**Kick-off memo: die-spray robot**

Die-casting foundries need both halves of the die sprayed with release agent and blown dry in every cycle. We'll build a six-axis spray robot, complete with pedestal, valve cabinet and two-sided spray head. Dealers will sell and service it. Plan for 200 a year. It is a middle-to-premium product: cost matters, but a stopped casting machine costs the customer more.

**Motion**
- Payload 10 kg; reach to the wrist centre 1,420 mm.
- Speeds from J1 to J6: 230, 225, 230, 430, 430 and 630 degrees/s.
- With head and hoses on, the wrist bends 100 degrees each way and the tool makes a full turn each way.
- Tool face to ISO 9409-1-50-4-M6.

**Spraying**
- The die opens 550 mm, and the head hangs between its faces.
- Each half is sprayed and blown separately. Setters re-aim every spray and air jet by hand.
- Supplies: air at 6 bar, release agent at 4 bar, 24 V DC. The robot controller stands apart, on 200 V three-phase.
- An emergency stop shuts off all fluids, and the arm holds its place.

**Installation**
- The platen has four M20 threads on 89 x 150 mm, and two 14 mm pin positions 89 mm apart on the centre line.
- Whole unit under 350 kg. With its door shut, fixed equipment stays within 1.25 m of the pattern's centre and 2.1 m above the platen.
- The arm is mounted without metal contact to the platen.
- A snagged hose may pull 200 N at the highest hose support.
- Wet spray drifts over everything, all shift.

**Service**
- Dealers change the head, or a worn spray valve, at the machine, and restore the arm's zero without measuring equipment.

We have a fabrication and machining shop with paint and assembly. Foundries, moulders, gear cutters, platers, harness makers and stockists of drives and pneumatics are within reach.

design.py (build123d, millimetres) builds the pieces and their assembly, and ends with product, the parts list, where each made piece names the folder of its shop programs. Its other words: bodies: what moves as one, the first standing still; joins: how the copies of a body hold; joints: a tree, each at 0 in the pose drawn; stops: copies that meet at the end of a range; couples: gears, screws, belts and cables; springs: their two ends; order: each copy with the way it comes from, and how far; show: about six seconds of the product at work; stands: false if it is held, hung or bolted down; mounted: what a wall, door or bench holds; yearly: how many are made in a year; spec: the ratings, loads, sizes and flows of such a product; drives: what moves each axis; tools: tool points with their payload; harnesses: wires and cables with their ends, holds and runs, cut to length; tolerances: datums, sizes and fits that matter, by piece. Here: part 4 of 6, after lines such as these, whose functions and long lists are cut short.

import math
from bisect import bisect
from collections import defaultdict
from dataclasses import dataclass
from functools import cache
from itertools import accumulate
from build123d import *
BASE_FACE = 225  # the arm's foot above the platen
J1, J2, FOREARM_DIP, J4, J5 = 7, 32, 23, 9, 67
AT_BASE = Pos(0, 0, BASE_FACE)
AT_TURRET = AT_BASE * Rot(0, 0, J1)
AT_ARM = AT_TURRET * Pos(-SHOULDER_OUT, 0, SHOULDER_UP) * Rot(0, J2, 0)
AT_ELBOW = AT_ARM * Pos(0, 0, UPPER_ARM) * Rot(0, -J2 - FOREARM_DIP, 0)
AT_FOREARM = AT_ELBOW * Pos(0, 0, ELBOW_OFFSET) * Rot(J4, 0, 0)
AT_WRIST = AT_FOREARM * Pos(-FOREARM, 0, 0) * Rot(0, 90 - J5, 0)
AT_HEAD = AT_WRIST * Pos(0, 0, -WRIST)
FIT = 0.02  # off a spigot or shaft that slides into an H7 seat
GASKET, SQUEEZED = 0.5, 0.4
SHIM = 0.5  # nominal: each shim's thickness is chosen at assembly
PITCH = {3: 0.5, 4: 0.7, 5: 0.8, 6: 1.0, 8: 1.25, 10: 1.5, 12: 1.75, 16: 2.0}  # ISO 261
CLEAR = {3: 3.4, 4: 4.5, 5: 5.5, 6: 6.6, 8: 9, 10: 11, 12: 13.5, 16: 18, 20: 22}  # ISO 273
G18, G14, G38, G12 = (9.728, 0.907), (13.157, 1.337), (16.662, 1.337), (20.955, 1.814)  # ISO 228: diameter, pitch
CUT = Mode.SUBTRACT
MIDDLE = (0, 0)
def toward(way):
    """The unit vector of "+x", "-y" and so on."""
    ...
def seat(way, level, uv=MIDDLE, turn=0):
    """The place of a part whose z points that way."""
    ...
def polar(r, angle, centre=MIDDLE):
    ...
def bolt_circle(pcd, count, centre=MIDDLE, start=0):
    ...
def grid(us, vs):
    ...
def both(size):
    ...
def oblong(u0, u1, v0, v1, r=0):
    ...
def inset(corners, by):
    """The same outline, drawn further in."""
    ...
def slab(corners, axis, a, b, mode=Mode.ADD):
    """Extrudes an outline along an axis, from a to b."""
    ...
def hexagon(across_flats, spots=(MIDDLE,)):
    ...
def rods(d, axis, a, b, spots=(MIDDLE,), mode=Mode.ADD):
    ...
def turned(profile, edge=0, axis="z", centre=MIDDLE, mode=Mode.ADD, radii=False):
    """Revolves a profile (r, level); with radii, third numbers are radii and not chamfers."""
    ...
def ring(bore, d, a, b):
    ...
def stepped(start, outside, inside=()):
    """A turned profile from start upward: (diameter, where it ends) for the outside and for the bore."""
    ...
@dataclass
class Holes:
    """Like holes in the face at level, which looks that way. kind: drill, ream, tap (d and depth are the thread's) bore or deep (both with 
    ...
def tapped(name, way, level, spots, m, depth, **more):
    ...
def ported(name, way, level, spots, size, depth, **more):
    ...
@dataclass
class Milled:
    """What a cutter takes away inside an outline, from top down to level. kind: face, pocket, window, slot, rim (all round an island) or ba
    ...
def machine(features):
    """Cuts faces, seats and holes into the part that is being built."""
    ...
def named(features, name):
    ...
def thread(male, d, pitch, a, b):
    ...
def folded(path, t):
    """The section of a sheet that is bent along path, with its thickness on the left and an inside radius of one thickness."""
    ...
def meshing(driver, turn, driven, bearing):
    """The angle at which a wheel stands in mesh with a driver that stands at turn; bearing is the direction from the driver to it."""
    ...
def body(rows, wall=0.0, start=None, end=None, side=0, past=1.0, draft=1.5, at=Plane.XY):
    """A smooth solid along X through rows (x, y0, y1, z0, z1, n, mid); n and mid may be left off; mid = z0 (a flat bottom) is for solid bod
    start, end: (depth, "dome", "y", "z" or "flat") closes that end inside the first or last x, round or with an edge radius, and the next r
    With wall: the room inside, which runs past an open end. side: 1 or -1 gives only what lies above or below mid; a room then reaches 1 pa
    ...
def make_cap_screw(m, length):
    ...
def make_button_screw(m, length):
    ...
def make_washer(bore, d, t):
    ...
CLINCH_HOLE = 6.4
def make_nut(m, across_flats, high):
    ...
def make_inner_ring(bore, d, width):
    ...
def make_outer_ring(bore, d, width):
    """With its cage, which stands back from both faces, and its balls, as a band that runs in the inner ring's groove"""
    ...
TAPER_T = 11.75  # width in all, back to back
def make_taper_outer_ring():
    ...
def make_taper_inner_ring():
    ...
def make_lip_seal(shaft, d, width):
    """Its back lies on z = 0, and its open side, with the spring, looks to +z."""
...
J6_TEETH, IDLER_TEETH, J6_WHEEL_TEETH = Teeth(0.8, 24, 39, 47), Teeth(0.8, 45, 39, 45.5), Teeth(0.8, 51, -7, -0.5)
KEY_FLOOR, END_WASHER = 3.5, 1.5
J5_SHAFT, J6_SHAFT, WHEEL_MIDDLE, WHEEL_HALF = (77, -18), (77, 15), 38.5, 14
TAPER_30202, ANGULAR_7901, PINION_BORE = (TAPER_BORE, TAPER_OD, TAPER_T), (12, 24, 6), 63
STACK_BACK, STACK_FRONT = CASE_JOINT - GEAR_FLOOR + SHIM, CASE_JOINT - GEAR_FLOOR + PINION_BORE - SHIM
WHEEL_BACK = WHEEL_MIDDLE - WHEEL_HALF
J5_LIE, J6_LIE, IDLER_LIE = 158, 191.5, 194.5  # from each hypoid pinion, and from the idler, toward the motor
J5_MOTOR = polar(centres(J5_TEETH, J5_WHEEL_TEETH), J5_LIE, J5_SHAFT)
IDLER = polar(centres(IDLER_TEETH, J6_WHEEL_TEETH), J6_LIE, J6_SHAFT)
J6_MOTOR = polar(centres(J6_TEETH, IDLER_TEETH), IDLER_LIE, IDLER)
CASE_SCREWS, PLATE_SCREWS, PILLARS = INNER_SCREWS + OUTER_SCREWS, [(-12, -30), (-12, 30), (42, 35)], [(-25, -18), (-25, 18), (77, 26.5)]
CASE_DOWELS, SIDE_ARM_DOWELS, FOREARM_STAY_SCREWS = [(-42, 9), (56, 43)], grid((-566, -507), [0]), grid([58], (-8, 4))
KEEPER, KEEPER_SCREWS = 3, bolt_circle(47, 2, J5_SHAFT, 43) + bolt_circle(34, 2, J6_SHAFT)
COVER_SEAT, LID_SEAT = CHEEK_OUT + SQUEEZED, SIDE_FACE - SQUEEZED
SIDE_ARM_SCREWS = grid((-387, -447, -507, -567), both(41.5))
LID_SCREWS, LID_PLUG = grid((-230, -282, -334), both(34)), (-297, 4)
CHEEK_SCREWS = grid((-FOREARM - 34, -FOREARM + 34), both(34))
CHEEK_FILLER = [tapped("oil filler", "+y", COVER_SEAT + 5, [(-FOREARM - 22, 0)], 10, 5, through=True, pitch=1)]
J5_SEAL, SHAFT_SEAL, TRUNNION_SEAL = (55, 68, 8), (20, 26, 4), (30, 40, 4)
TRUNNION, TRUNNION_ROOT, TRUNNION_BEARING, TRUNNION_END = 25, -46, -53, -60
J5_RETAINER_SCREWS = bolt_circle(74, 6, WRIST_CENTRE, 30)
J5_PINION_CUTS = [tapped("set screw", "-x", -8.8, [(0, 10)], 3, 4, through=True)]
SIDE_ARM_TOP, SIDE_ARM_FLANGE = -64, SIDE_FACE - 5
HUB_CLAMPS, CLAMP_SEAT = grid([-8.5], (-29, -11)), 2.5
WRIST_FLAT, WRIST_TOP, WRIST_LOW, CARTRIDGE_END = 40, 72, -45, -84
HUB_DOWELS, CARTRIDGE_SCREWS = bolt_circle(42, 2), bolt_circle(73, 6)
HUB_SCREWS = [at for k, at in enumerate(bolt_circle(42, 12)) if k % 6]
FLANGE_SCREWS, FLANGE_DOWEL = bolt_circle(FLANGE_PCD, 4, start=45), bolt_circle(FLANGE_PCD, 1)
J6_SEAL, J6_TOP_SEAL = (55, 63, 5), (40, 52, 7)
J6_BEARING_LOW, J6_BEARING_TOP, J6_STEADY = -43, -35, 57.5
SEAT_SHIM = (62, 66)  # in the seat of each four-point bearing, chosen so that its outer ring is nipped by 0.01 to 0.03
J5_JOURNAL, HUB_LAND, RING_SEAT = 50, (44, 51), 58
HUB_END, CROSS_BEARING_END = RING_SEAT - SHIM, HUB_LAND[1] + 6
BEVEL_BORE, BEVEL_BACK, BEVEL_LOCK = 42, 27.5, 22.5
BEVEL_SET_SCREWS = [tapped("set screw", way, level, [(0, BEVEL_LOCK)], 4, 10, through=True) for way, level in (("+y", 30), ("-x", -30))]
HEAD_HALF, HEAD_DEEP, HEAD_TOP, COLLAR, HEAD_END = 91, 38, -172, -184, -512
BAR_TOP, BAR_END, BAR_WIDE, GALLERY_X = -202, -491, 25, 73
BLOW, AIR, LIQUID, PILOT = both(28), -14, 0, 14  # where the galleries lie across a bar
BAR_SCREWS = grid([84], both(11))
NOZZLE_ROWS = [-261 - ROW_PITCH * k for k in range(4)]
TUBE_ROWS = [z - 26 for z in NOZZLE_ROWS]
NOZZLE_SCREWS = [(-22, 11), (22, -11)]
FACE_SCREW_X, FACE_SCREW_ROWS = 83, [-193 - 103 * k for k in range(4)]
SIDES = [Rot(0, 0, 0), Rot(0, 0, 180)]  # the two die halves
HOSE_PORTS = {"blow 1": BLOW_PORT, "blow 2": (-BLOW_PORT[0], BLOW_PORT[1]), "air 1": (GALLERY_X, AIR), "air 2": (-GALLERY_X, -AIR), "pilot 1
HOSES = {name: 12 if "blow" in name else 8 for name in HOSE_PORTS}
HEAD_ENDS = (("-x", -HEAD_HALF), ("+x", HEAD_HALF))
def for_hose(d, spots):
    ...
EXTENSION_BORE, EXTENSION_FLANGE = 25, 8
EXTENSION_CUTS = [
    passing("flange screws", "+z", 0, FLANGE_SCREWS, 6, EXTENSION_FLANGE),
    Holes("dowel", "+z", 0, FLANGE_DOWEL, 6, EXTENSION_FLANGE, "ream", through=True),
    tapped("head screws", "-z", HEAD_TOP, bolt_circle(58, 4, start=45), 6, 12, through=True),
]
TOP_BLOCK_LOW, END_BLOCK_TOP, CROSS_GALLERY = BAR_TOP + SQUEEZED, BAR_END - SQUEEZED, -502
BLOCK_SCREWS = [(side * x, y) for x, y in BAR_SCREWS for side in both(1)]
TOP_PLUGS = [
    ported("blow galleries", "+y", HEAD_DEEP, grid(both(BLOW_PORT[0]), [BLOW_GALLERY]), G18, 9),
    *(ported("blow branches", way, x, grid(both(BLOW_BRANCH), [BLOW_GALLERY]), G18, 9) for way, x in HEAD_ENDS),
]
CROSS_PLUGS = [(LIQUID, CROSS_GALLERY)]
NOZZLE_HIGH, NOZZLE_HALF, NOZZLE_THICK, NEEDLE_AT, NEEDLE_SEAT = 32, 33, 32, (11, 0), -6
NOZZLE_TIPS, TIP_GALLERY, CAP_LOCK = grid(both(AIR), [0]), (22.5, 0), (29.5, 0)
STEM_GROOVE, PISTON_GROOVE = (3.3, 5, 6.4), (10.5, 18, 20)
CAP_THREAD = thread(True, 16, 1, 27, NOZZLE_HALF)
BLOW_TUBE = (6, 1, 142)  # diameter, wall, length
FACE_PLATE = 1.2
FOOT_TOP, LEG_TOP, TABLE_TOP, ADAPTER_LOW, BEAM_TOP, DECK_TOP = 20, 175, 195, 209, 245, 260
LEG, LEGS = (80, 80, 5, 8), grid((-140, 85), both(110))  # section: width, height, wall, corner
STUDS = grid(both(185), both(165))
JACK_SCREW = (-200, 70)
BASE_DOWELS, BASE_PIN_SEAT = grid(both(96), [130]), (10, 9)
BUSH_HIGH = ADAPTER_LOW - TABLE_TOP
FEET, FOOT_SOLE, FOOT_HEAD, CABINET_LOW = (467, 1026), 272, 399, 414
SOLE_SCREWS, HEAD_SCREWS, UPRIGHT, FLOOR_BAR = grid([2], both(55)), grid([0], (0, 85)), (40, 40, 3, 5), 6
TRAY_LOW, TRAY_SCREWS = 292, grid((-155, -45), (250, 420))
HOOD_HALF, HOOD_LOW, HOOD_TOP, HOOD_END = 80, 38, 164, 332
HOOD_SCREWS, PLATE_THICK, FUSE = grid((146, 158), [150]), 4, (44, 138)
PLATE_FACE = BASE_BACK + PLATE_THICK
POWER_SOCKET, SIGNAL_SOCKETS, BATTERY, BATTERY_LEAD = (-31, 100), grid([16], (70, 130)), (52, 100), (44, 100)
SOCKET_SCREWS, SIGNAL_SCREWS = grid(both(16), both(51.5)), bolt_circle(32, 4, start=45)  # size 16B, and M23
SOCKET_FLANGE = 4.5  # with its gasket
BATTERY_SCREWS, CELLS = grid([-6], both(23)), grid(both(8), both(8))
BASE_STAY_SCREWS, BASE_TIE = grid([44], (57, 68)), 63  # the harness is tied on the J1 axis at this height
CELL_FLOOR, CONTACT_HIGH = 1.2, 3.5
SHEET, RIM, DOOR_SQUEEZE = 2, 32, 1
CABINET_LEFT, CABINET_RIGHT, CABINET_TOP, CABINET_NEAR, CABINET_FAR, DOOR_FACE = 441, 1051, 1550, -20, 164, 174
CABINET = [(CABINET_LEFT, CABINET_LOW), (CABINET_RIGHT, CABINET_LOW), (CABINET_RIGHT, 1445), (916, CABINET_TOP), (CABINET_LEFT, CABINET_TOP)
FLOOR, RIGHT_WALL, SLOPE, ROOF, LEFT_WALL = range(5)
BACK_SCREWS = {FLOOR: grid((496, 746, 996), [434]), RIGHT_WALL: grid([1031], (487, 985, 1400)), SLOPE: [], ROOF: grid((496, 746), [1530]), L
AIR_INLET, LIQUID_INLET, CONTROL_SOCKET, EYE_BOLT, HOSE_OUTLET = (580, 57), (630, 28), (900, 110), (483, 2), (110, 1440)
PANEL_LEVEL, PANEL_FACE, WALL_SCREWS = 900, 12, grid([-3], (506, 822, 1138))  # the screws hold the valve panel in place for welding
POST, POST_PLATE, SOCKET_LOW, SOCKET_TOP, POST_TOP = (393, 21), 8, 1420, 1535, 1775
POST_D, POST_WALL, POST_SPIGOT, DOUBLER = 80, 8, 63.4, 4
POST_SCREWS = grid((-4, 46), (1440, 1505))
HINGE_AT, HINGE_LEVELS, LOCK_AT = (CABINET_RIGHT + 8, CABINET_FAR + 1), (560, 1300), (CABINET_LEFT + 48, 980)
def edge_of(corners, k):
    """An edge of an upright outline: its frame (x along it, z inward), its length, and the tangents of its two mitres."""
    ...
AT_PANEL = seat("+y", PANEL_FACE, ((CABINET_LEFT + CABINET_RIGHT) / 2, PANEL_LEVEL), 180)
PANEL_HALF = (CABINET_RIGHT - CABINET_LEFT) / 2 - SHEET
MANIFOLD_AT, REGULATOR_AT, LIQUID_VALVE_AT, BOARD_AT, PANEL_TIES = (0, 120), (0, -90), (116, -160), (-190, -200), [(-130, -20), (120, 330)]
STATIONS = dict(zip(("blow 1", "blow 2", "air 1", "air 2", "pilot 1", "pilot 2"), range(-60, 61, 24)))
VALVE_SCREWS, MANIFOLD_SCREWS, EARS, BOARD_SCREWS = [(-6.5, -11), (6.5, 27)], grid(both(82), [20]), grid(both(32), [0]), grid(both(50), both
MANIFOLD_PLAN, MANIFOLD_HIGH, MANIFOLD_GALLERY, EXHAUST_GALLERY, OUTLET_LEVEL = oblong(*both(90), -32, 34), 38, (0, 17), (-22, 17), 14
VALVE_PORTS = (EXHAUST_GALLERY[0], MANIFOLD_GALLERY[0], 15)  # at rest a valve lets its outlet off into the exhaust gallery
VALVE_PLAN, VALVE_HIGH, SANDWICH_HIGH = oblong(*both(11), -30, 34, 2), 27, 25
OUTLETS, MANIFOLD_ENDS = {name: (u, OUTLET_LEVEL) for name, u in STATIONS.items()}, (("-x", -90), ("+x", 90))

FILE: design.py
MANIFOLD_CUTS = [
    Milled("valve face", "+z", MANIFOLD_HIGH + 1, MANIFOLD_HIGH, inset(MANIFOLD_PLAN, -2)),
    Milled("outline", "+z", MANIFOLD_HIGH, -0.3, inset(MANIFOLD_PLAN, -2), "rim", MANIFOLD_PLAN, 16),
    Holes("valve feeds", "+z", MANIFOLD_HIGH, grid(STATIONS.values(), VALVE_PORTS), 8, 22),
    tapped("valve screws", "+z", MANIFOLD_HIGH, [(x + u, v) for x in STATIONS.values() for u, v in VALVE_SCREWS], 4, 10),
    Holes("screws", "+z", MANIFOLD_HIGH, MANIFOLD_SCREWS, CLEAR[5], MANIFOLD_HIGH + 1),
    Milled("foot", "-z", -7, 0, inset(MANIFOLD_PLAN, -2)),
    ported("outlets", "+y", 34, for_hose(8, OUTLETS), G18, 8),
    ported("blow outlets", "+y", 34, for_hose(12, OUTLETS), G38, 9.5),
    Holes("outlet ways", "+y", 34, list(OUTLETS.values()), 8.5, 21),
]
MANIFOLD_END_HOLES = [
    ported("inlet", "-x", -90, [MANIFOLD_GALLERY], G12, 13),
    ported("switch port", "+x", 90, [MANIFOLD_GALLERY], G14, 11),
    *(ported("exhaust", way, x, [EXHAUST_GALLERY], G18, 8) for way, x in MANIFOLD_ENDS),
    *(Holes("gallery", way, x, [at], d, 92) for way, x in MANIFOLD_ENDS for at, d in ((MANIFOLD_GALLERY, 11.8), (EXHAUST_GALLERY, 8.5))),
]
PANEL_NUTS = [(x + u, y + v) for (x, y), spots in ((MANIFOLD_AT, MANIFOLD_SCREWS), (REGULATOR_AT, [(u, 42) for u, _ in EARS]), (LIQUID_VALVE_AT, EARS)) for u, v in spots]
PANEL_HOLES = [
    tapped("board pillars", "+z", 0, [(BOARD_AT[0] + u, BOARD_AT[1] + v) for u, v in BOARD_SCREWS], 3, 3, through=True),
    tapped("wall screws", "+x", PANEL_HALF, [(z - PANEL_LEVEL, y - PANEL_FACE) for y, z in WALL_SCREWS], 5, 3, through=True),
]
REGULATOR_AXIS, LIQUID_AXIS = AIR_INLET[1] - PANEL_FACE, LIQUID_INLET[1] - PANEL_FACE
REGULATOR_PORTS = [ported("port", way, x, [(0, REGULATOR_AXIS)], G12, 13) for way, x in (("+x", 35), ("-x", -35))]
LIQUID_PORTS = [ported("inlet", "-y", -25, [(0, LIQUID_AXIS)], G14, 11), ported("outlet", "+y", 25, [(0, LIQUID_AXIS)], G18, 8)]
STRAINER_PORT = [ported("inlet", "+z", 55, [MIDDLE], G14, 10)]
BOARD_HALF, BOARD_DEEP, BOARD_THICK = 55, 35, 1.6
BOARD_PLUGS = {name: f"J{k}" for k, name in enumerate((*STATIONS, "liquid", "pressure"), 2)}


def make_valve_panel():
    with BuildPart() as panel:
        slab(folded([(PANEL_HALF, -24), (PANEL_HALF, 0), (-PANEL_HALF, 0), (-PANEL_HALF, -24)], 3), "y", -404, 360)
        rods(CLEAR[8], "z", -3, 0, PANEL_TIES, CUT)
        rods(CLINCH_HOLE, "z", -3, 0, PANEL_NUTS, CUT)
        machine(PANEL_HOLES)
    return panel.part


def make_valve_manifold():
    with BuildPart() as manifold:
        slab(MANIFOLD_PLAN, "z", 0, MANIFOLD_HIGH)
        machine(f for f in MANIFOLD_CUTS + MANIFOLD_END_HOLES if isinstance(f, Holes))
    return manifold.part


def make_air_valve():
    with BuildPart() as valve:
        slab(VALVE_PLAN, "z", 0, VALVE_HIGH)
        slab(oblong(*both(10), -66, -30, 2), "z", 2, 30)
        rods(CLEAR[4], "z", 0, VALVE_HIGH, VALVE_SCREWS, CUT)
        rods(8, "z", 0, 8, grid([0], VALVE_PORTS), CUT)
    return valve.part


def make_sandwich_regulator():
    """Lies under an atomising valve, and sets its pressure apart from that of the pilot and blow air."""
    with BuildPart() as regulator:
        slab(VALVE_PLAN, "z", 0, SANDWICH_HIGH)
        turned(stepped(34, [(16, 52), (20, 68)]), 1, "y", (0, SANDWICH_HIGH / 2))
        rods(CLEAR[4], "z", 0, SANDWICH_HIGH, VALVE_SCREWS, CUT)
        rods(8, "z", 0, SANDWICH_HIGH, grid([0], VALVE_PORTS), CUT)
    return regulator.part


def make_silencer():
    with BuildPart() as silencer:
        turned([(0, -6), (G18[0] / 2, -6), (G18[0] / 2, 0), (5.5, 0), (5.5, 4), (4, 18), (0, 18)])
        slab(hexagon(13), "z", 0, 4)
        rods(6, "z", -6, 15, mode=CUT)
    return silencer.part


def make_filter_regulator():
    with BuildPart() as unit:
        slab(oblong(*both(35), *both(25), 4), "z", 3, 80)
        slab(oblong(*both(42), 0, 52, 4), "z", 0, 3)
        turned([(0, -140), (6, -140), (6, -125), (28, -125, 14), (28, 30), (20, 30), (19, 75, 4), (0, 75)], axis="y", centre=(0, REGULATOR_AXIS), radii=True)
        turned(stepped(80, [(14, 86), (42, 104)]), 1)
        rods(CLEAR[5], "z", 0, 3, [(u, 42) for u, _ in EARS], CUT)
        machine(REGULATOR_PORTS)
    return unit.part


def make_liquid_valve():
    with BuildPart() as valve:
        slab(oblong(*both(16), *both(25), 3), "z", 3, 30)
        slab(oblong(*both(40), *both(12), 3), "z", 0, 3)
        turned(ring(0, 32, 30, 72), 2)
        rods(CLEAR[5], "z", 0, 3, EARS, CUT)
        machine(LIQUID_PORTS)
    return valve.part


def make_strainer():
    with BuildPart() as strainer:
        rods(G14[0], "z", -9, 0)
        slab(hexagon(21), "z", 0, 55)
        with Locations(Pos(0, 0, 38) * Rot(0, 125, 0)):
            Cylinder(9, 36, align=(Align.CENTER, Align.CENTER, Align.MIN))
        machine(STRAINER_PORT)
        rods(8, "z", -9, 55, mode=CUT)
    return strainer.part


def make_pressure_switch():
    with BuildPart() as switch:
        turned(stepped(-9, [(G14[0], 0), (20, 10), (26, 45)]), 0.6)
        slab(hexagon(22), "z", 0, 10)
    return switch.part


def make_control_socket():
    with BuildPart() as socket:
        turned(stepped(-9, [(16, 0), (20, 4), (14, 15)], [(0, 6), (11, 15)]), 0.4)
    return socket.part


def make_valve_board():
    with BuildPart() as board:
        slab(oblong(*both(BOARD_HALF), *both(BOARD_DEEP)), "z", 0, BOARD_THICK)
        rods(3.2, "z", 0, BOARD_THICK, BOARD_SCREWS, CUT)
    return board.part


STRAP_AT, STRAP_HOSES = -352, (105, 0)


def make_hose_strap():
    """Round the forearm and the hoses, with its end hanging down."""
    loop = [(-64, -36, 4), (-52, -47, 3), (80, -47, 26), (123.5, 0, 13), (80, 47, 26), (-52, 47, 3), (-64, 36, 4)]
    with BuildPart() as strap:
        slab(inset(loop, -1.5), "x", STRAP_AT - 9, STRAP_AT + 9)
        slab(loop, "x", STRAP_AT - 9, STRAP_AT + 9, CUT)
        slab([(STRAP_AT + x, z, r) for x, z, r in ((-5, 10, 0), (-1, -45, 30), (-28, -74, 20), (-58, -98, 2), (-46, -110, 2), (10, -52, 40), (7, 10, 0))], "y", -67, -65.5)
    return strap.part


# ---------------------------------------------------------------- assembly
YELLOW, GREY, FRAME_GREY, DARK_GREY = "#e6c232 paint", "#d0d2d1 paint", "#c3c3cf paint", "#55565a paint"
places = defaultdict(list)  # where each piece's copies stand
bodies = defaultdict(list)
joins, motors, tie_mounts, ports = [], {}, {}, {}
standard = {}  # fasteners, bearings and seals by name: their entry in the parts list and their shape


class Bench:
    """A group of pieces that is built up in order. Places and ways are in the frame of its link."""

    def __init__(self, name, frame, body):
        self.name, self.frame, self.body, self.steps = name, frame, body, []
        self.way_out = []  # further moves, for pieces that go in through an opening

    def on(self, frame, body):
        self.frame, self.body = frame, body

    def step(self, names, way, travel):
        direction = (Location(self.frame.position).inverse() * self.frame * Pos(toward(way) if isinstance(way, str) else way)).position
        move = {"path": [list(direction * travel), *self.way_out]} if self.way_out else {"from": list(direction), "travel": travel}
        self.steps.append({"put": names, **(move if self.steps else {})})
        return names

    def place(self, piece, at, body=None):
        places[piece].append(self.frame * at)
        bodies[body or self.body].append(name := f"{piece}-{len(places[piece])}")
        return name

    def put(self, piece, at=Location(), way="+z", travel=60, body=None, join=None):
        names = [self.place(piece, place, body) for place in (at if isinstance(at, list) else [at])]
        if join:
            joins.extend([name, other, join[0]] for name in names for other in join[1:])
        return self.step(names, way, travel)

    def unit(self, parts, at, way, travel):
        return self.step([self.place(piece, at, body) for piece, body in parts.items()], way, travel)

    def take(self, group, way, travel):
        self.steps.append({"group": group.name, "steps": group.steps})
        self.step(["@" + group.name], way, travel)

    def screws(self, m, length, way, level, spots=(MIDDLE,), at=Location(), body=None, button=False, travel=0):
        """Screws whose heads bear on the face at level, which looks that way."""
        head, make, iso, finish = ("Button", make_button_screw, 7380, "stainless steel") if button else ("Cap", make_cap_screw, 4762, "blackened steel")
        if self.body == "head" and not button:
            head, finish = "Stainless cap", "stainless steel"
        piece = stocked(f"{head} screw M{m}x{length}", make, (m, length), bought=f"ISO{iso} M{m}x{length}" + " A2" * (finish == "stainless steel"), finish=finish)
        frames = at if isinstance(at, list) else [at]
        out = (frames[0] * Pos(toward(way))).position - frames[0].position
        return self.put(piece, [frame * seat(way, level, uv) for frame in frames for uv in spots], out, travel or length + 3, body)

    def bearing(self, name, way, level, centre, inner, outer, travel=30):
        """A bearing that stands on the shoulder at level; inner and outer are the bodies of its rings."""
        bought, sizes = BEARINGS[name]
        rings, at = (make_inner_ring, make_outer_ring), seat(way, level, centre)
        if "taper" in bought:  # it stands on the back of its inner ring
            rings, sizes, at = (make_taper_inner_ring, make_taper_outer_ring), (), at * seat("-z", TAPER_T)
        for side, make in zip(("inner", "outer"), rings):
            stocked(f"Bearing {name} {side} ring", make, sizes, bought=bought, material="bearing steel", finish="ground steel")
        return self.unit({f"Bearing {name} inner ring": inner, f"Bearing {name} outer ring": outer}, at, way, travel)

    def seal(self, sizes, at, way, housing, travel=30):
        piece = stocked("Lip seal {}x{}x{}".format(*sizes), make_lip_seal, sizes, bought="rotary shaft seal {} x {} x {}, type AS with dust lip, FKM".format(*sizes), material="rubber FKM", finish="black rubber")
        self.put(piece, at, way, travel, join=("press", housing))

    def motor(self, axis, size, at, spin=0):
        """A servomotor on a bench of its own; what is put on next goes on its shaft, which stands turned by spin."""
        bench, rotor = Bench(f"{axis} motor", self.frame * at, self.body), f"{axis} rotor"
        names = bench.step([bench.place(f"Motor {size.name} {part}", *((Rot(0, 0, spin), rotor) if part == "rotor" else (Location(),))) for part in MOTOR_PARTS], "+z", 0)
        motors[axis] = dict(zip(MOTOR_PARTS, names), size=size, frame=bench.frame, body=self.body)
        bench.on(bench.frame * Rot(0, 0, spin), rotor)
        return bench

    def tie_mount(self, hold, at):
        self.put("Tie mount", at, (at * Pos(0, 0, 1)).position - at.position, 30)
        self.screws(8, 16, "+z", 5, at=at, travel=30)
        tie_mounts[hold] = last("Tie mount"), self.frame * at

    def stop_pin(self, length, way, level, at, housing, sleeve):
        """A pin that stands out of the face at level, with a sleeve of that length to soften the blow."""
        pin = stocked(f"Stop pin {STOP_PIN}x{length}", make_dowel, (STOP_PIN + 0.04, length), bought=f"hardened and ground pin {STOP_PIN} u6 x {length}", material="steel", finish="blackened steel")
        self.put(pin, seat(way, level, at) * Pos(0, 0, -STOP_DEEP), way, 30, join=("press", housing))
        piece = stocked(f"Stop sleeve {sleeve}", make_washer, (SLEEVE_BORE, STOP_SLEEVE, sleeve), bought=f"polyurethane buffer sleeve {SLEEVE_BORE} x {STOP_SLEEVE} x {sleeve}, 90 Shore A", material="TPU", finish="black rubber")
        self.put(piece, seat(way, level, at), way, 45, join=("press", last(pin)))

    def pin_pair(self, d, length, deep, way, level, spots, housing, at=Location(), body=None, stepped=None):
        """A dowel and a diamond pin, pressed so deep into the face at level. The lands stand across the line between the two, so that its length may scatter.
        stepped: diameter and depth of the blind seat for a thicker shank, which the mating piece shuts in."""
        first, second = seats(way, level, spots)
        line, out = (second.inverse() * first).position, (at * Pos(toward(way))).position - at.position
        foot, sunk = stepped or (d, deep)
        diamond = diamond_pin(d, length - deep + sunk, foot, sunk - (0.5 if stepped else 1))
        self.put(dowel(d, length), at * first * Pos(0, 0, -deep), out, 20, body, ("press", housing))
        self.put(diamond, at * second * Rot(0, 0, math.degrees(math.atan2(line.Y, line.X))) * Pos(0, 0, -sunk), out, 20, body, ("press", housing))

    def fitting(self, port, hose, at):
        self.put(f"Push-in fitting {hose}", at, (at * Pos(0, 0, 1)).position - at.position, 15)
        ports[port] = last(f"Push-in fitting {hose}"), self.frame * at * Pos(0, 0, PUSH_IN[hose][3])


def last(piece):
    return f"{piece}-{len(places[piece])}"


def stocked(piece, make, sizes, **entry):
    standard[piece] = entry, make, sizes
    return piece


def nut(m):
    return stocked(f"Nut M{m}", make_nut, (m, *{8: (13, 6.8), 16: (24, 14.8)}[m]), bought=f"ISO4032 M{m}", finish="blackened steel")


def stud(m, length):
    return stocked(f"Stud M{m}x{length}", make_rod, (m, length), bought=f"ROD M{m}x{length}", finish="blackened steel")


def dowel(d, length):
    return stocked(f"Dowel {d}x{length}", make_dowel, (d, length), bought=f"ISO2338 {d}x{length}")


def diamond_pin(d, length, foot, shank):
    return stocked(f"Diamond pin {d}x{length}", make_diamond_pin, (d, length, foot, shank), bought=f"diamond locating pin {d} x {length}, shank {foot} p6 x {shank}, head {2 * FIT} under size, hardened and ground", material="steel", finish="ground steel")


def shim(bore, d):
    return stocked(f"Shim {bore}x{d}", make_washer, (bore, d, SHIM), bought=f"shim washer {bore} x {d} x {SHIM}, from a graded set", material="steel", finish="steel")


def set_screw(m, length):
    return stocked(f"Set screw M{m}x{length}", make_set_screw, (m, length), bought=f"ISO4026 M{m}x{length}", finish="stainless steel")


def insert(m, length):
    return stocked(f"Insert M{m}", make_insert, (m, length), bought=f"INSERT M{m}x{length}")


def hole_plug(hole):
    return stocked(f"Hole plug {hole}", make_hole_plug, (hole,), bought=f"push-in sealing cap for a {hole} mm hole, NBR", material="rubber NBR", finish="black rubber")


def o_ring(bore, cord):
    return stocked(f"O-ring {bore}x{cord}", make_o_ring, (bore, cord), bought=f"ORING {bore}x{cord}", material="rubber FKM")


def grommet(bore, hole):
    return stocked(f"Grommet {bore}", make_grommet, (bore, hole, SHEET), bought=f"rubber grommet, bore {bore}, for a {hole} mm hole in {SHEET} mm sheet", material="rubber EPDM", finish="black rubber")


def standoff(m, length):
    across_flats, tail = {3: (5.5, 6), 5: (8, 8), 8: (13, 14)}[m]
    threads = [thread(True, m, PITCH[m], 0, -tail), thread(False, m, PITCH[m], length, length - tail - 1)]
    return stocked(f"Standoff M{m}x{length}", make_standoff, (m, across_flats, length, tail), bought=f"male-female hexagon standoff M{m} x {length} + {tail}, {across_flats} across flats, steel", material="steel", finish="zinc steel", threads=threads)


def seats(way, level, spots):
    return [seat(way, level, uv) for uv in spots]


def copies(piece, shape=None):
    shape = shape or standard[piece][1](*standard[piece][2])
    return [place * shape for place in places[piece]]


def point(frame, *xyz):
    return [round(c, 4) for c in (frame * Pos(*xyz)).position]


def heading(frame, *xyz):
    return [round(c, 7) for c in ((frame * Pos(*xyz)).position - frame.position).normalized()]


MOTOR_PARTS = {"stator": ("black paint", 0.55), "rotor": ("steel", 0.25), "brake": ("black paint", 0.16), "encoder": ("#c8202a plastic", 0.04)}  # finish, share of the mass
BEARINGS = {
    "6808": ("ball bearing 6808, 40 x 52 x 7, 4.9 kN", (40, 52, 7)),
    "6805": ("ball bearing 6805-2RS, 25 x 37 x 7, sealed and greased for life", (25, 37, 7)),
    "6804": ("BEARING 6804", (20, 32, 7)),
    "6800": ("BEARING 6800", (10, 19, 5)),
    "7901": ("angular contact ball bearing 7901, 12 x 24 x 6, 25 degrees", ANGULAR_7901),
    "30202": ("taper roller bearing 30202, 15 x 35 x 11.75", TAPER_30202),
    "50x66": ("four-point ball bearing 50 x 66 x 8, 5 kN", (50, 66, 8)),
}

# J1: the turret is built upside down on its reducer, and the base goes on last.
j1_unit = Bench("J1 reducer", AT_BASE, "frame")
j1_unit.step([j1_unit.place("J1 reducer carrier", Location()), j1_unit.place("J1 reducer case", Rot(0, 0, J1), "turret"), j1_unit.place("J1 reducer input", Rot(0, 0, J1), "J1 centre gear")], "+z", 0)
j1_unit.put("J1 cable tube", way="-z", travel=110)
j1_unit.screws(4, 12, "-z", R1_SEAT - 4, J1_TUBE_CUTS[0].spots)
j1_unit.on(AT_TURRET * Pos(0, 0, R1_INPUT_TOP - 2), "J1 centre gear")
j1_unit.put("J1 centre gear")
j1_unit.screws(4, 16, "+z", CENTRE_GEAR_CUTS[0].level, CENTRE_GEAR_CUTS[0].spots)

arm = Bench("arm", AT_TURRET, "turret")
arm.put("Turret")
arm.put("J1 stop dog", seat("-z", TURRET_LOW, TURRET_STOP), "-z", 40, join=("press", "Turret-1"))
arm.seal(J1_SEAL, seat("-z", R1_TOP + 27.5), "-z", "Turret-1", 40)
arm.take(j1_unit, "-z", 60)
arm.screws(8, 50, "-z", R1_CASE[1].level, R1_CASE_HOLES, travel=70)
arm.on(AT_BASE, "frame")
base = Bench("base", AT_BASE, "frame")
base.put("Base")
base.put("J1 stop pin", Pos(BASE_STOP), travel=140)
base.put(set_screw(8, 12), seat("+y", BASE_STOP[1] + (J1_PIN - FIT) / 2 + 12, PIN_LOCK), "+y", 20)
base.put("Gallery plug", seat("-x", DRAIN_FACE, J1_DRAIN), "-x", 15)
arm.take(base, "-z", 70)
arm.screws(10, 30, "-z", BASE_CEILING, R1_CARRIER_THREADS[0].spots, travel=210)
arm.on(AT_TURRET, "turret")
arm.put("Screw plug", seats("+z", TURRET_DECK - 4, J1_VENT), travel=20)
arm.put("Screw plug", seats("-y", J2_MOTOR_SEAT, J2_GREASE), "-y", 20)
arm.put("Screw plug", seat("-y", TURRET_FRONT, J1_INLET), "-y", 20)
arm.put("J1 tube bush", Pos(0, 0, J1_TUBE_TOP), body="frame", join=("press", "J1 cable tube-1"))
arm.put("Eye bolt", [seat("+z", TURRET_DECK - 3, TURRET_EYE), seat("+z", WALL_EYE_SEAT, WALL_EYE)], travel=20)
arm.put("Rear buffer", seat("+z", LUG_TOP, J2_LUG), travel=25)
motor = arm.motor("J1", M1500, seat("+z", J1_MOTOR_SEAT, J1_MOTOR, -90), meshing(CENTRE_TEETH, 0, J1_TEETH, -90) + 90)
motor.put("J1 pinion", way="-z", travel=35)
motor.screws(6, 40, "-z", J1_TEETH.a + 7, travel=50)
arm.take(motor, "+z", 300)
arm.screws(8, 20, "+z", J1_MOTOR_SEAT + Motor.flange, M1500.holes(J1_MOTOR))
arm.put(standoff(8, 35), seat("+z", TURRET_DECK - 3, TURRET_CLAMPS[0]), travel=20)
arm.tie_mount("turret", seat("+z", TURRET_DECK + 32, TURRET_CLAMPS[0], 90))
arm.tie_mount("shoulder", seat("+z", TURRET_DECK - 3, TURRET_CLAMPS[1], 90))

# J2
at = seat("+y", J2_SEAT, SHOULDER)
arm.step([arm.place("J2 reducer case", at), arm.place("J2 reducer output", at * Rot(0, 0, J2), "upper arm")], "+y", 160)
arm.screws(8, 30, "+y", J2_SEAT + R2.flange, R2.holes(SHOULDER))
motor = arm.motor("J2", M1500, seat("-y", J2_MOTOR_SEAT, SHOULDER, -90))
motor.put("J2 reducer input", way="-z", travel=35)
motor.screws(6, 30, "-z", -M1500.shaft_length - 18)
arm.take(motor, "-y", 70)
arm.screws(8, 20, "-y", J2_MOTOR_SEAT - Motor.flange, M1500.holes(SHOULDER))
arm.on(AT_ARM, "upper arm")
arm.pin_pair(R2.dowel, ARM_DOWEL, R2.dowel_depth, "+y", ARM_ROOT, R2.dowels(hand=-1), "J2 reducer output-1")
arm.put("Upper arm", way="+y", travel=120)
arm.put("Buffer", seats("-x", ARM_BUFFER[0].level, ARM_BUFFER[0].spots), "-x", 20)
arm.stop_pin(36, "-y", TIP_FACE, polar(*J3_STOP, ELBOW), "Upper arm-1", 14)
arm.put("Root clamp ring", seat("+y", ARM_ROOT_WEB), "+y")
arm.screws(12, 45, "+y", ARM_ROOT_WEB + CLAMP_RING, R2.out_holes(), travel=90)
arm.put("Root lid", seat("+y", ARM_ROOT_OUT), "+y")
arm.screws(4, 8, "+y", ARM_ROOT_OUT + 2, ROOT_LID_SCREWS, button=True)
for at, d, y in ARM_PLUGS:
    arm.put(hole_plug(d), seat("-y", y, at), "-y", 22, join=("press", "Upper arm-1"))
arm.put(hole_plug(28), seat("+y", 149, ARM_CORE_PLUG), "+y", 20, join=("press", "Upper arm-1"))
for hold, (at, y) in zip(("arm low", "arm high"), ARM_CLAMPS):
    arm.tie_mount(hold, seat("+y", y, at, 90))
arm.put("Hose stay", way="+y")
arm.screws(6, 12, "+y", STAY_SEAT + STAY_THICK, STAY_SCREWS)

# J3 and J4
elbow = Bench("elbow", AT_ELBOW, "elbow")
elbow.put("Elbow housing")
elbow.put("J3 adapter", seat("+y", J3_FACE), "+y")
for holes in J3_GREASE:
    elbow.screws(5, 8, holes.way, holes.level, holes.spots, seat("+y", J3_FACE))
at = seat("+y", J3_SEAT)
elbow.step([elbow.place("J3 reducer case", at), elbow.place("J3 reducer output", at * Rot(0, 0, J2 + FOREARM_DIP), "upper arm")], "+y", 60)
elbow.put("J3 stop ring", way="+y")
elbow.screws(6, 55, "+y", J3_SEAT + R3.flange + J3_STOP_RING, R3.holes())
elbow.pin_pair(R3.dowel, ARM_DOWEL, R3.dowel_depth, "+z", R3.out_face, R3.dowels(), "J3 reducer output-1", at * Rot(0, 0, J2 + FOREARM_DIP), "upper arm")
motor = elbow.motor("J3", M750, seat("-y", J3_FACE))
motor.put("J3 reducer input", way="-z", travel=35)
motor.screws(6, 30, "-z", -M750.shaft_length - 18)
elbow.take(motor, "-y", 210)
elbow.screws(5, 16, "-y", J3_FACE - Motor.flange, M750.holes(), travel=170)
elbow.put("J3 motor lid", way="-y")
elbow.screws(4, 12, "-y", LOBE_FACE + 4, MOTOR_LID_SCREWS)
j4_unit = Bench("J4 reducer", AT_ELBOW, "elbow")

at = seat("-x", J4_SEAT, J4_AXIS)
j4_unit.step([j4_unit.place("J4 reducer case", at), j4_unit.place("J4 reducer output", at * Rot(0, 0, -J4), "forearm"), j4_unit.place("J4 reducer input", at, "J4 wheel")], "+z", 0)
j4_unit.on(AT_ELBOW * seat("+x", J4_SEAT - R4_INPUT_END - 2, J4_AXIS), "J4 wheel")
j4_unit.put("J4 wheel", travel=20)
j4_unit.screws(4, 10, "+z", J4_WHEEL_CUTS[0].level, J4_WHEEL_CUTS[0].spots)
elbow.take(j4_unit, "-x", 100)
seal_ring = Bench("J4 seal ring", AT_ELBOW * at * Rot(0, 0, 15), "elbow")
seal_ring.put("J4 seal ring")
seal_ring.put(o_ring(RING_GROOVE[0], 2.5), Pos(0, 0, sum(RING_GROOVE[1:]) / 2), travel=20)
elbow.take(seal_ring, "-x", 60)
elbow.screws(5, 50, "+z", J4_SEAL_RING_CUTS[0].level, bolt_circle(R4_PCD, 12), at)
elbow.seal(J4_SEAL, at * seat("-z", J4_SEAL_RING_CUTS[0].level), "-x", "J4 seal ring-1")
elbow.pin_pair(5, 16, 8, "+x", NECK_FACE, J4_PLATE_DOWELS, "Elbow housing-1", stepped=J4_PIN_SEAT)
elbow.put("J4 motor plate", way="+x")
elbow.screws(5, 20, "+x", J4_MOTOR_SEAT, J4_PLATE_SCREWS)
elbow.put(o_ring(J4_TUBE_SEAL[0], 2), seat("+x", J4_MOTOR_SEAT - named(J4_PLATE_CUTS, "O-ring seat").depth / 2, J4_AXIS), "+x", 20)
elbow.put("J4 cable tube", seat("-x", J4_MOTOR_SEAT, J4_AXIS), "+x", 100)
elbow.screws(4, 12, "+x", J4_MOTOR_SEAT + TUBE_FLANGE[1], named(J4_PLATE_CUTS, "tube screws").spots)
motor = elbow.motor("J4", M400, seat("+x", J4_MOTOR_SEAT, J4_MOTOR, 90), meshing(J4_WHEEL_TEETH, 0, J4_TEETH, 180) - 90)
motor.put("J4 pinion", way="-z", travel=30)
motor.put("End washer", seat("-z", J4_TEETH.a), "-z", 10)
motor.screws(5, 12, "-z", J4_TEETH.a - END_WASHER, button=True)
elbow.take(motor, "+x", 50)
elbow.screws(4, 16, "+x", J4_MOTOR_SEAT + Motor.flange, M400.holes(J4_MOTOR))
elbow.put("J4 cable stay", way="+x")
elbow.screws(4, 10, "+x", J4_MOTOR_SEAT + 2, J4_STAY_SCREWS)
elbow.put(grommet(17, 22), seat("+y", J4_STAY_FACE, J4_GROMMET), "+y", 15)
elbow.put("Screw plug", seats("-y", NECK[0][0], DRUM_PLUGS), "-y", 20)
elbow.put("Hose guard")
elbow.screws(5, 10, "+z", DRUM_TOP + 3, GUARD_SCREWS)
elbow.put(hole_plug(40), seat("-y", LOBE_FACE, LOBE_PLUG), "-y", 20, join=("press", "J3 motor lid-1"))
elbow.put("Screw plug", seat("-y", LOBE_FACE, LOBE_DRAIN), "-y", 20)
elbow.tie_mount("elbow", seat("+y", 40, ELBOW_CLAMP, -38))
elbow.put("Hose bracket", way="+x")
elbow.screws(6, 12, "+x", DRUM_BACK + 1, HOSE_BRACKET_SCREWS)
arm.take(elbow, "-y", 40)
arm.put("Tip clamp ring", seat("+y", ARM_TIP_WEB, ELBOW), "+y")
arm.screws(10, 35, "+y", ARM_TIP_WEB + CLAMP_RING, R3.out_holes(ELBOW), travel=50)
arm.put("Tip lid", seat("+y", ARM_TIP_OUT, ELBOW), "+y")
arm.screws(4, 8, "+y", ARM_TIP_OUT + 2, TIP_LID_SCREWS, button=True)
arm.on(AT_FOREARM, "forearm")
root = Bench("rear case", AT_FOREARM, "forearm")
root.put("Forearm rear case")
root.put("J4 seal sleeve", seat("-x", ROOT_FACE), "+x", 20, join=("glue", "Forearm rear case-1"))
root.seal(J4_TUBE_SEAL, seat("+x", ROOT_FACE - J4_TUBE_SEAL[2]), "+x", "Forearm rear case-1")
arm.take(root, "-x", 60)
arm.screws(5, 20, "-x", ROOT_WEB, bolt_circle(R4_OUT_PCD, 12), travel=390)

# Wrist: the oil seals have their open sides inward. The lock nut carries the head, and the shim above it sets the bevel mesh.
cartridge = Bench("J6 cartridge", AT_WRIST, "wrist")
cartridge.put("J6 cartridge")
cartridge.seal(J6_SEAL, seat("+z", CARTRIDGE_END), "-z", "J6 cartridge-1")
cartridge.on(AT_WRIST, "head")
cartridge.put("J6 flange", way="-z", travel=170)
cartridge.bearing("50x66", "+z", J6_BEARING_LOW, MIDDLE, "head", "wrist", 130)
joins.append([last("Bearing 50x66 inner ring"), "J6 flange-1", "press"])
cartridge.put("J6 lock nut", travel=130)
cartridge.put(shim(BEVEL_BORE, 52), seat("-z", -BEVEL_BACK), travel=130)
cartridge.put("Bevel key", way="+x", travel=30)
cartridge.put("Bevel wheel", seat("-z", 0), travel=130)
cartridge.on(AT_WRIST * seat("-z", 0), "head")
for holes in BEVEL_SET_SCREWS:
    cartridge.put(set_screw(4, 8), seats(holes.way, math.copysign((BEVEL_BORE - FIT) / 2 + 8, holes.level), holes.spots), holes.way, 12)

hub = Bench("J5 hub", AT_WRIST * seat("+y", 0), "wrist")
hub.put("J5 hub")
hub.put(dowel(4, 35), seats("+z", 30, HUB_DOWELS), travel=40, join=("press", "J5 hub-1"))
hub.bearing("7901", "-z", HUB_LAND[0], MIDDLE, "J6 ring", "wrist")
hub.put("Bevel pinion", way="-z", body="J6 ring")
hub.put("Cross shaft spacer", body="J6 ring")
hub.bearing("7901", "+z", HUB_LAND[1], MIDDLE, "J6 ring", "wrist")
hub.put(shim(12, 18), Pos(0, 0, CROSS_BEARING_END), body="J6 ring")
hub.way_out = [list(Vector(heading(hub.frame, 0, 0, 1)) * 20)]
hub.put("Parallel key", Pos(0, 0, 59), "+x", 8, "J6 ring")

wrist = Bench("wrist", AT_FOREARM, "forearm")
wrist.put("Forearm gear case")
wrist.screws(6, 80, "-x", CROTCH, CASE_SCREWS, travel=170)  # they ride in the case; a driver passes the wrist to them when J5 stands at zero
wrist.put(shim(*SEAT_SHIM), seat("-y", 52, WRIST_CENTRE), "+y")
wrist.bearing("50x66", "+y", 52, WRIST_CENTRE, "wrist", "forearm", 60)
wrist.put("J5 retainer", seat("+y", 60, WRIST_CENTRE), "+y")
wrist.screws(3, 6, "+y", 62, J5_RETAINER_SCREWS, button=True, travel=50)
wrist.seal(J5_SEAL, seat("+y", CHEEK_IN, WRIST_CENTRE), "-y", "Forearm gear case-1", 110)
wrist.take(hub, "-y", 130)
wrist.on(AT_WRIST, "wrist")
wrist.put("Wrist housing", way="-y", travel=100)
wrist.put("J5 ring shim", seat("+y", HUB_END), "+y")
wrist.put(shim(J5_JOURNAL, 55), seat("+y", 60), "+y")
wrist.put("J5 hypoid ring", seat("+y", 0), "+y")
wrist.screws(4, 30, "+y", 62, HUB_SCREWS, travel=80)
wrist.put("J6 hypoid ring", seat("+y", 0), "+y", body="J6 ring")
wrist.put("End washer", seat("+y", 71), "+y", body="J6 ring")
wrist.screws(5, 12, "+y", 71 + END_WASHER, body="J6 ring", button=True, travel=50)
wrist.put(shim(*SEAT_SHIM), seat("+z", J6_BEARING_TOP), "-z")
wrist.take(cartridge, "-z", 140)
wrist.screws(4, 50, "-z", CARTRIDGE_END, CARTRIDGE_SCREWS)
wrist.bearing("6808", "+z", J6_STEADY, MIDDLE, "head", "wrist")
wrist.seal(J6_TOP_SEAL, seat("-z", WRIST_TOP - 0.5), "+z", "Wrist housing-1")
wrist.put("Trunnion sleeve", seat("-y", TRUNNION_ROOT), "-y", 25, join=("glue", "Wrist housing-1"))
wrist.on(AT_FOREARM, "forearm")
for axis, centre, bearing, shim_bore in (("J5", J5_SHAFT, "30202", 25), ("J6", J6_SHAFT, "7901", 19)):
    _, d, width = BEARINGS[bearing][1]
    pinion = Bench(f"{axis} hypoid pinion", AT_FOREARM * seat("-x", CASE_JOINT, centre), f"{axis} hypoid")
    pinion.put(f"{axis} hypoid pinion")
    for way, shoulder in (("-z", STACK_BACK + width), ("+z", STACK_FRONT - width)):
        inner_ring, _ = pinion.bearing(bearing, way, shoulder, MIDDLE, pinion.body, "forearm", 55)
        joins.append([inner_ring, f"{axis} hypoid pinion-1", "press"])
    pinion.put("Parallel key", Pos(0, 0, 40), "+x", 20)
    wrist.put(shim(shim_bore, d), seat("-x", CASE_JOINT - STACK_FRONT, centre), "+x", 120)
    wrist.take(pinion, "+x", 160)
    wrist.put(shim(shim_bore, d), seat("-x", GEAR_FLOOR, centre), "+x")
wrist.put("Bearing keeper", way="+x")
wrist.screws(5, 12, "+x", GEAR_FLOOR + KEEPER, KEEPER_SCREWS, button=True, travel=60)
for centre, turning in ((IDLER, "J6 idler"), (J6_MOTOR, "J6 rotor")):
    wrist.bearing("6800", "+x", GEAR_FLOOR - 5, centre, turning, "forearm", 60)
for axis, centre, facing in (("J6", J6_SHAFT, "+x"), ("J5", J5_SHAFT, "-x")):
    wrist.put(f"{axis} wheel", seat(facing, CASE_JOINT - WHEEL_MIDDLE, centre), "+x", body=f"{axis} hypoid")
    wrist.put("End washer", seat("+x", CASE_JOINT - WHEEL_BACK, centre), "+x", body=f"{axis} hypoid")
    wrist.screws(5, 12, "+x", CASE_JOINT - WHEEL_BACK + END_WASHER, [centre], body=f"{axis} hypoid", button=True, travel=30)
idler_turn = meshing(J6_WHEEL_TEETH, 0, IDLER_TEETH, -J6_LIE)
j5_turn, j6_turn = meshing(J5_WHEEL_TEETH, 0, J5_TEETH, -J5_LIE), meshing(IDLER_TEETH, idler_turn, J6_TEETH, -IDLER_LIE)
wrist.put("J6 idler", seat("-x", CASE_JOINT, IDLER, idler_turn), "+x", body="J6 idler")
wrist.put("J6 drive shaft", seat("-x", CASE_JOINT, J6_MOTOR, j6_turn), "+x", body="J6 rotor")
wrist.bearing("6800", "+x", GEAR_FACE, IDLER, "J6 idler", "forearm")
wrist.bearing("6804", "+x", GEAR_FACE, J6_MOTOR, "J6 rotor", "forearm", 150)
wrist.put(dowel(4, 26), seats("+x", GEAR_FACE - 7, CASE_DOWELS), "+x", 20, join=("press", "Forearm gear case-1"))
wrist.put("Wrist motor plate", way="+x", travel=150)
wrist.screws(5, 20, "+x", CASE_JOINT, PLATE_SCREWS)
wrist.seal(SHAFT_SEAL, seat("-x", CASE_JOINT - 0.5, J6_MOTOR), "+x", "Wrist motor plate-1", 140)
motor = wrist.motor("J5", M200, seat("+x", CASE_JOINT, J5_MOTOR, 90), -j5_turn - 90)
motor.on(motor.frame * seat("-z", 0), motor.body)
motor.put("J5 pinion", travel=20)
motor.put(set_screw(3, 3), seats("-x", -(M200.shaft - FIT) / 2 - 3, J5_PINION_CUTS[0].spots), "-x", 40)
wrist.take(motor, "+x", 170)
wrist.screws(4, 16, "+x", CASE_JOINT + Motor.flange, M200.holes(J5_MOTOR))
wrist.put(standoff(5, 120), seats("+x", CASE_JOINT, PILLARS), "+x", 140)
wrist.put("J6 motor plate", way="+x")
wrist.screws(5, 16, "+x", REAR_MOTOR_SEAT, PILLARS)
motor = wrist.motor("J6", M200, seat("+x", REAR_MOTOR_SEAT, J6_MOTOR, 180), -j6_turn - 180)
motor.put("Coupling", way="-z", travel=20, join=("clamp", motors["J6"]["rotor"], "J6 drive shaft-1"))
motor.screws(3, 8, "+y", CLAMP_SEAT, HUB_CLAMPS)
wrist.take(motor, "+x", 50)
wrist.screws(4, 16, "+x", REAR_MOTOR_SEAT + Motor.flange, M200.holes(J6_MOTOR))
wrist.put("Forearm cable stay", way="+y")
wrist.screws(4, 10, "+x", REAR_MOTOR_SEAT + 3, FOREARM_STAY_SCREWS)
wrist.put("Cheek gasket", Pos(0, CHEEK_OUT + SQUEEZED / 2), "+y")
wrist.put("Cheek cover", way="+y")
wrist.screws(4, 12, "+y", COVER_SEAT + 5, CHEEK_SCREWS)
wrist.put("Screw plug", seats("+y", COVER_SEAT + 5, CHEEK_FILLER[0].spots), "+y", 25)
arm.take(wrist, "-x", 260)
arm.put(dowel(8, 20), seats("-y", SIDE_FACE + 11, SIDE_ARM_DOWELS), "-y", 25, join=("press", "Forearm gear case-1"))
side_arm = Bench("side arm", AT_FOREARM, "forearm")
side_arm.put("Side arm")
side_arm.bearing("6805", "+y", TRUNNION_END, WRIST_CENTRE, "wrist", "forearm")
side_arm.seal(TRUNNION_SEAL, seat("-y", SIDE_FACE, WRIST_CENTRE), "+y", "Side arm-1")
arm.take(side_arm, "-y", 60)
arm.screws(4, 12, "-y", SIDE_ARM_FLANGE, SIDE_ARM_SCREWS)

# The connector plate comes with the harness; the covers close over it.
plate = Bench("connector plate", AT_BASE, "frame")
plate.put("Connector plate")
plate.put("Power socket", seat("+x", PLATE_FACE, POWER_SOCKET), "+x")
plate.screws(4, 8, "+z", SOCKET_FLANGE, SOCKET_SCREWS, seat("+x", PLATE_FACE, POWER_SOCKET), button=True)
plate.put("Signal socket", seats("+x", PLATE_FACE, SIGNAL_SOCKETS), "+x")
plate.screws(3, 6, "+z", 2.5, SIGNAL_SCREWS, seats("+x", PLATE_FACE, SIGNAL_SOCKETS), button=True, travel=25)
plate.put("Base cable stay", way="-x")
plate.screws(4, 8, "-x", BASE_BACK - 3, BASE_STAY_SCREWS, button=True)
plate.put("Lead bush", seat("-x", BASE_BACK, BATTERY_LEAD), "-x", join=("press", "Connector plate-1"))
plate.put("Fuse holder", seat("+x", PLATE_FACE, FUSE), "+x")
plate.put("Fuse nut", seat("-x", BASE_BACK, FUSE), "-x")
plate.on(AT_BASE * seat("+x", PLATE_FACE, BATTERY), "frame")
plate.step([plate.place("Battery box", Location()), *(plate.place("Cell contact", at) for at in seats("+z", CELL_FLOOR, CELLS))], "+z", 60)
plate.screws(4, 8, "+z", 4, BATTERY_SCREWS, button=True)
plate.put("Cell", [seat("+z", CELL_FLOOR + CONTACT_HIGH, uv) if uv[0] * uv[1] > 0 else seat("-z", 55, uv) for uv in CELLS])
plate.put("Battery lid")
plate.screws(4, 12, "+z", 59)
arm.on(AT_BASE, "frame")
arm.take(plate, "+x", 170)
arm.screws(5, 10, "+x", PLATE_FACE, PANEL_SCREWS, button=True)
(earth_screw,) = arm.screws(5, 10, "-z", BASE_CEILING - EARTH_LUG, [EARTH_SCREW], button=True, travel=190)
cover = Bench("shoulder cover", AT_TURRET, "turret")
cover.put("Shoulder cover")
cover.put(insert(3, 5), seats("-y", SHOULDER_COVER_FACE, SHOULDER_PLATE_SCREWS), "-y", 15, join=("press", "Shoulder cover-1"))  # knurled, and pressed in hot
arm.on(AT_TURRET, "turret")
arm.put(stud(10, 30), seats("-y", J2_MOTOR_SEAT - 15, SHOULDER_COVER_SCREWS), "-y", 20)
arm.put("Cover pillar", seats("-y", J2_MOTOR_SEAT, SHOULDER_COVER_SCREWS), "-y", 20)
arm.take(cover, "-y", 200)
arm.put("Washer M6", seats("-y", COVER_SCREW_SEAT, SHOULDER_COVER_SCREWS), "-y", 15)
arm.screws(6, 12, "-y", COVER_SCREW_SEAT - 1.6, SHOULDER_COVER_SCREWS, travel=25)
arm.put("Shoulder plate", way="-y")
arm.screws(3, 6, "-y", SHOULDER_COVER_FACE - 2, SHOULDER_PLATE_SCREWS, button=True)
arm.on(AT_ELBOW, "elbow")
arm.put("J3 cover", way="-y", travel=130)
arm.put("J4 cover", way="+x", travel=230)
for holes in J3_COVER_HOLES + J4_COVER_HOLES:
    arm.screws(4, 10, holes.way, holes.level, holes.spots, button=True)
arm.on(AT_FOREARM, "forearm")
arm.put("Lid gasket", Pos(0, SIDE_FACE - SQUEEZED / 2), "-y")
arm.put("Connector lid", way="-y")
arm.screws(4, 10, "-y", LID_SEAT - 3, LID_SCREWS)
arm.put(hole_plug(22), seat("-y", LID_SEAT - 3, LID_PLUG), "-y", 20, join=("press", "Connector lid-1"))

# Spray head: it is closed and pressure-tested on the bench, and goes on and off by the four flange screws.
head = Bench("head", AT_HEAD, "head")
head.put("Top block")
for holes in TOP_PLUGS:
    head.put("Gallery plug", seats(holes.way, holes.level, holes.spots), holes.way, 12)
head.put("Tool extension")
head.screws(6, 40, "-z", TOP_BLOCK_LOW, named(EXTENSION_CUTS, "head screws").spots)
for number, side in enumerate(SIDES):
    bar = Bench(f"manifold {number + 1}", AT_HEAD * side, "head")
    bar.put("Manifold bar")
    for uv in grid(BLOW, TUBE_ROWS):
        bar.put("Tube nut", seat("+x", HEAD_HALF, uv), "+x", 12)
        bar.put("Blow tube", seat("+x", HEAD_HALF - 6, uv), "+x", 15, join=("crimp", last("Tube nut")))  # a ferrule in the fitting bites the tube
        bar.put("Blow jet", seat("+x", HEAD_HALF - 6 + BLOW_TUBE[2], uv), "+x", 15, join=("solder", last("Blow tube")))
    for row in NOZZLE_ROWS:
        needle = f"needle {len(places['Needle']) + 1}"
        nozzle = Bench(needle.replace("needle", "nozzle"), bar.frame * Pos(HEAD_HALF + SQUEEZED, 0, row), "head")
        nozzle.put("Nozzle body")
        nozzle.put("Needle seat", seat("+y", 0, NEEDLE_AT), "+y", 50, join=("press", last("Nozzle body")))
        piston = Bench(needle, nozzle.frame * seat("+y", 0, NEEDLE_AT), needle)
        piston.put("Needle")
        for (d, a, b), cord in ((STEM_GROOVE, 1), (PISTON_GROOVE, 1.5)):
            piston.put(o_ring(d, cord), Pos(0, 0, (a + b) / 2), "-z", 35)
        nozzle.take(piston, "+y", 45)
        nozzle.put("Needle spring", seat("+y", 21.5, NEEDLE_AT), "+y", 20)
        nozzle.put("Nozzle cap", seat("+y", 0, NEEDLE_AT), "+y", 12)
        nozzle.put(set_screw(3, 12), seat("+x", NEEDLE_AT[0] + CAP_THREAD["d"] / 2 + 12, CAP_LOCK), "+x", 16)
        nozzle.put(set_screw(5, 5), seats("-y", -NOZZLE_HALF, (NEEDLE_AT, TIP_GALLERY)), "-y", 10)
        nozzle.put("Spray tip", seats("+x", NOZZLE_HIGH, NOZZLE_TIPS), "+x", 10)
        bar.put("Nozzle gasket", Pos(HEAD_HALF + SQUEEZED / 2, 0, row), "+x", 150)
        bar.take(nozzle, "+x", 150)
        bar.screws(4, 35, "+x", NOZZLE_HIGH - 7, NOZZLE_SCREWS, Pos(HEAD_HALF + SQUEEZED, 0, row), travel=60)
    head.put("Bar gasket", side * Pos(0, 0, BAR_TOP + SQUEEZED / 2), "-z")
    head.take(bar, "-z", 30)
    head.screws(5, 20, "+z", HEAD_TOP - 18, BAR_SCREWS, side, travel=45)
for port, uv in HOSE_PORTS.items():
    if "blow" in port:
        head.put("Elbow fitting 12", seat("+z", HEAD_TOP, uv, 180 * (uv[0] > 0)), travel=15)
        ports["head " + port] = last("Elbow fitting 12"), places["Elbow fitting 12"][-1] * FITTING_KNEE * Pos(0, 0, FITTING_ARM)
    else:
        head.fitting("head " + port, HOSES[port], seat("+z", HEAD_TOP, uv))
head.put("Bar gasket", [side * Pos(0, 0, BAR_END - SQUEEZED / 2) for side in SIDES], "-z")
head.put("End block", way="-z")
head.screws(5, 25, "-z", HEAD_END + 5.5, BLOCK_SCREWS, travel=35)
for way, x in HEAD_ENDS:
    head.put("Gallery plug", seats(way, x, CROSS_PLUGS), way, 12)
for side in SIDES:
    head.on(AT_HEAD * side, "head")
    head.put("Face plate", way="-y")
    head.screws(4, 6, "-y", -HEAD_DEEP - FACE_PLATE, grid(both(FACE_SCREW_X), FACE_SCREW_ROWS), button=True)

# Pedestal: MAG fillet welds.
pedestal = Bench("pedestal", Location(), "frame")
pedestal.put("Foot plate")
legs = pedestal.put("Leg", [Pos(x, y) * Rot(0, 0, 90 if x > 0 else -90) for x, y in LEGS], join=("weld", "Foot plate-1"))
pedestal.put("Table plate", join=("weld", *legs))
for y, leg in zip(both(65), legs[2:]):
    pedestal.put("Gusset", Pos(0, y), "+x", 200, join=("weld", "Table plate-1", leg))
pedestal.put("Beam", join=("weld", "Table plate-1", "Gusset-1", "Gusset-2"))
pedestal.put("Deck", join=("weld", "Beam-1"))
pedestal.put("Tray bracket", way="+y", join=("weld", "Table plate-1"))

cell = Bench("cell", Location(), "frame")
cell.take(pedestal, "+z", 60)
cell.way_out = [[-100, 0, 0]]
cell.put(stud(16, 100), seat("+z", 101, JACK_SCREW), travel=25)
cell.way_out = []
cell.put("Tray")
cell.screws(6, 8, "+z", TRAY_LOW + 2, TRAY_SCREWS, button=True)
cell.put(stud(16, 100), seats("+z", LEG_TOP + 100, STUDS), travel=30)
cell.put("Insulating bush", seats("+z", TABLE_TOP, STUDS), travel=90)
cell.put("Adapter plate", travel=130)
cell.put("Insulating bush", seats("-z", BASE_FACE + BUSH_HIGH, STUDS))
cell.put("Large washer M16", seats("+z", BASE_FACE + BUSH_HIGH, STUDS))
cell.put(nut(16), seats("+z", BASE_FACE + BUSH_HIGH + 3, STUDS))
cell.pin_pair(8, 24, BASE_FACE - ADAPTER_LOW - 1, "+z", BASE_FACE, BASE_DOWELS, "Adapter plate-1", stepped=BASE_PIN_SEAT)
cell.take(arm, "+z", 120)
for x, y in FOOT_BOLTS:
    cell.way_out = [[0, 3 * y, 0]]
    cell.screws(16, 35, "+z", BASE_FACE + FOOT_PAD, [(x, y)], travel=125)
cell.way_out = []
cell.on(AT_BASE, "frame")
cell.put("Hood", way="+x")
for way, y in (("-y", -HOOD_HALF), ("+y", HOOD_HALF)):
    cell.screws(4, 6, way, y, HOOD_SCREWS, button=True)
cell.on(AT_HEAD, "head")
cell.put(dowel(6, 14), seats("+z", -7, FLANGE_DOWEL), "-z", 12, join=("press", "J6 flange-1"))
cell.take(head, "-z", 40)
for uv in FLANGE_SCREWS:
    cell.way_out = [list(Vector(heading(AT_HEAD, 0, uv[1], 0)) * 100)]
    cell.screws(6, 16, "-z", -EXTENSION_FLANGE, [uv])
cell.way_out = []

# Cabinet: its walls are TIG-welded at the corners.
cell.on(Location(), "frame")
for number, x in enumerate(FEET):
    foot = Bench(f"foot {number + 1}", Pos(x, 0), "frame")
    sole = foot.put("Foot sole")
    upright = foot.put("Foot upright", join=("weld", *sole))
    foot.put("Foot web", way="-x", join=("weld", *sole, *upright))
    foot.put("Foot head", join=("weld", *upright))
    cell.take(foot, "+z", 60)
    cell.screws(10, 25, "+z", FOOT_SOLE, SOLE_SCREWS, Pos(x, 0))
WALLS = ["Cabinet floor", "Cabinet right wall", "Cabinet slope", "Cabinet roof", "Cabinet left wall"]
cabinet = Bench("cabinet", Location(), "frame")

cabinet.put(WALLS[FLOOR])
cabinet.put(WALLS[RIGHT_WALL], way="+x", join=("weld", last(WALLS[FLOOR])))
panel = Bench("valve panel", AT_PANEL, "frame")
panel.put("Valve panel", join=("weld", last(WALLS[RIGHT_WALL])))
panel.put("Clinch nut", seats("-z", -3, PANEL_NUTS), "-z", 10, join=("press", "Valve panel-1"))
cabinet.take(panel, "-x", 60)
cabinet.put(WALLS[LEFT_WALL], way="-x", join=("weld", last(WALLS[FLOOR]), "Valve panel-1"))
cabinet.screws(5, 10, "-x", CABINET_LEFT, WALL_SCREWS, button=True)
cabinet.put("Corner doubler", way="+x", join=("weld", last(WALLS[LEFT_WALL])))
cabinet.put(WALLS[SLOPE], join=("weld", last(WALLS[RIGHT_WALL])))
cabinet.put(WALLS[ROOF], join=("weld", last(WALLS[SLOPE]), last(WALLS[LEFT_WALL]), "Corner doubler-1"))
for k, spots in BACK_SCREWS.items():
    if spots:
        cabinet.way_out = [list(Vector(heading(edge_of(CABINET, k)[0], 0, 0, 1)) * 25), [0, -40, 0]]
        cabinet.put("Clinch nut", seats("+y", CABINET_NEAR + SHEET, spots), "+y", 10, join=("press", last(WALLS[k])))
cabinet.way_out = []
hinges = [Pos(*HINGE_AT, z) for z in HINGE_LEVELS]
cabinet.put("Hinge pin half", hinges, "+x", join=("weld", last(WALLS[RIGHT_WALL])))
cell.take(cabinet, "+z", 60)
for x, inward in zip(FEET, (60, -60)):
    cell.way_out = [[inward, 0, 0], [0, 300, 0]]
    cell.put("Floor bar", Pos(x, 0, CABINET_LOW + SHEET), (0, 0.2, 1), 45)
    cell.screws(8, 20, "+z", CABINET_LOW + SHEET + FLOOR_BAR, HEAD_SCREWS, Pos(x, 0), travel=60)
cell.way_out = [[0, 300, 0]]
cell.put("Eye bolt", seat("+z", CABINET_TOP, EYE_BOLT))
cell.put(nut(8), seat("-z", CABINET_TOP - SHEET - DOUBLER, EYE_BOLT), "-z")
socket = Bench("post socket", Location(), "frame")
socket.put("Post plate")
socket.put("Post socket", Pos(POST), "-x", join=("weld", "Post plate-1"))
cell.take(socket, "-x", 20)
cell.put("Washer M8", seats("+x", CABINET_LEFT + SHEET + DOUBLER, POST_SCREWS), "+x")
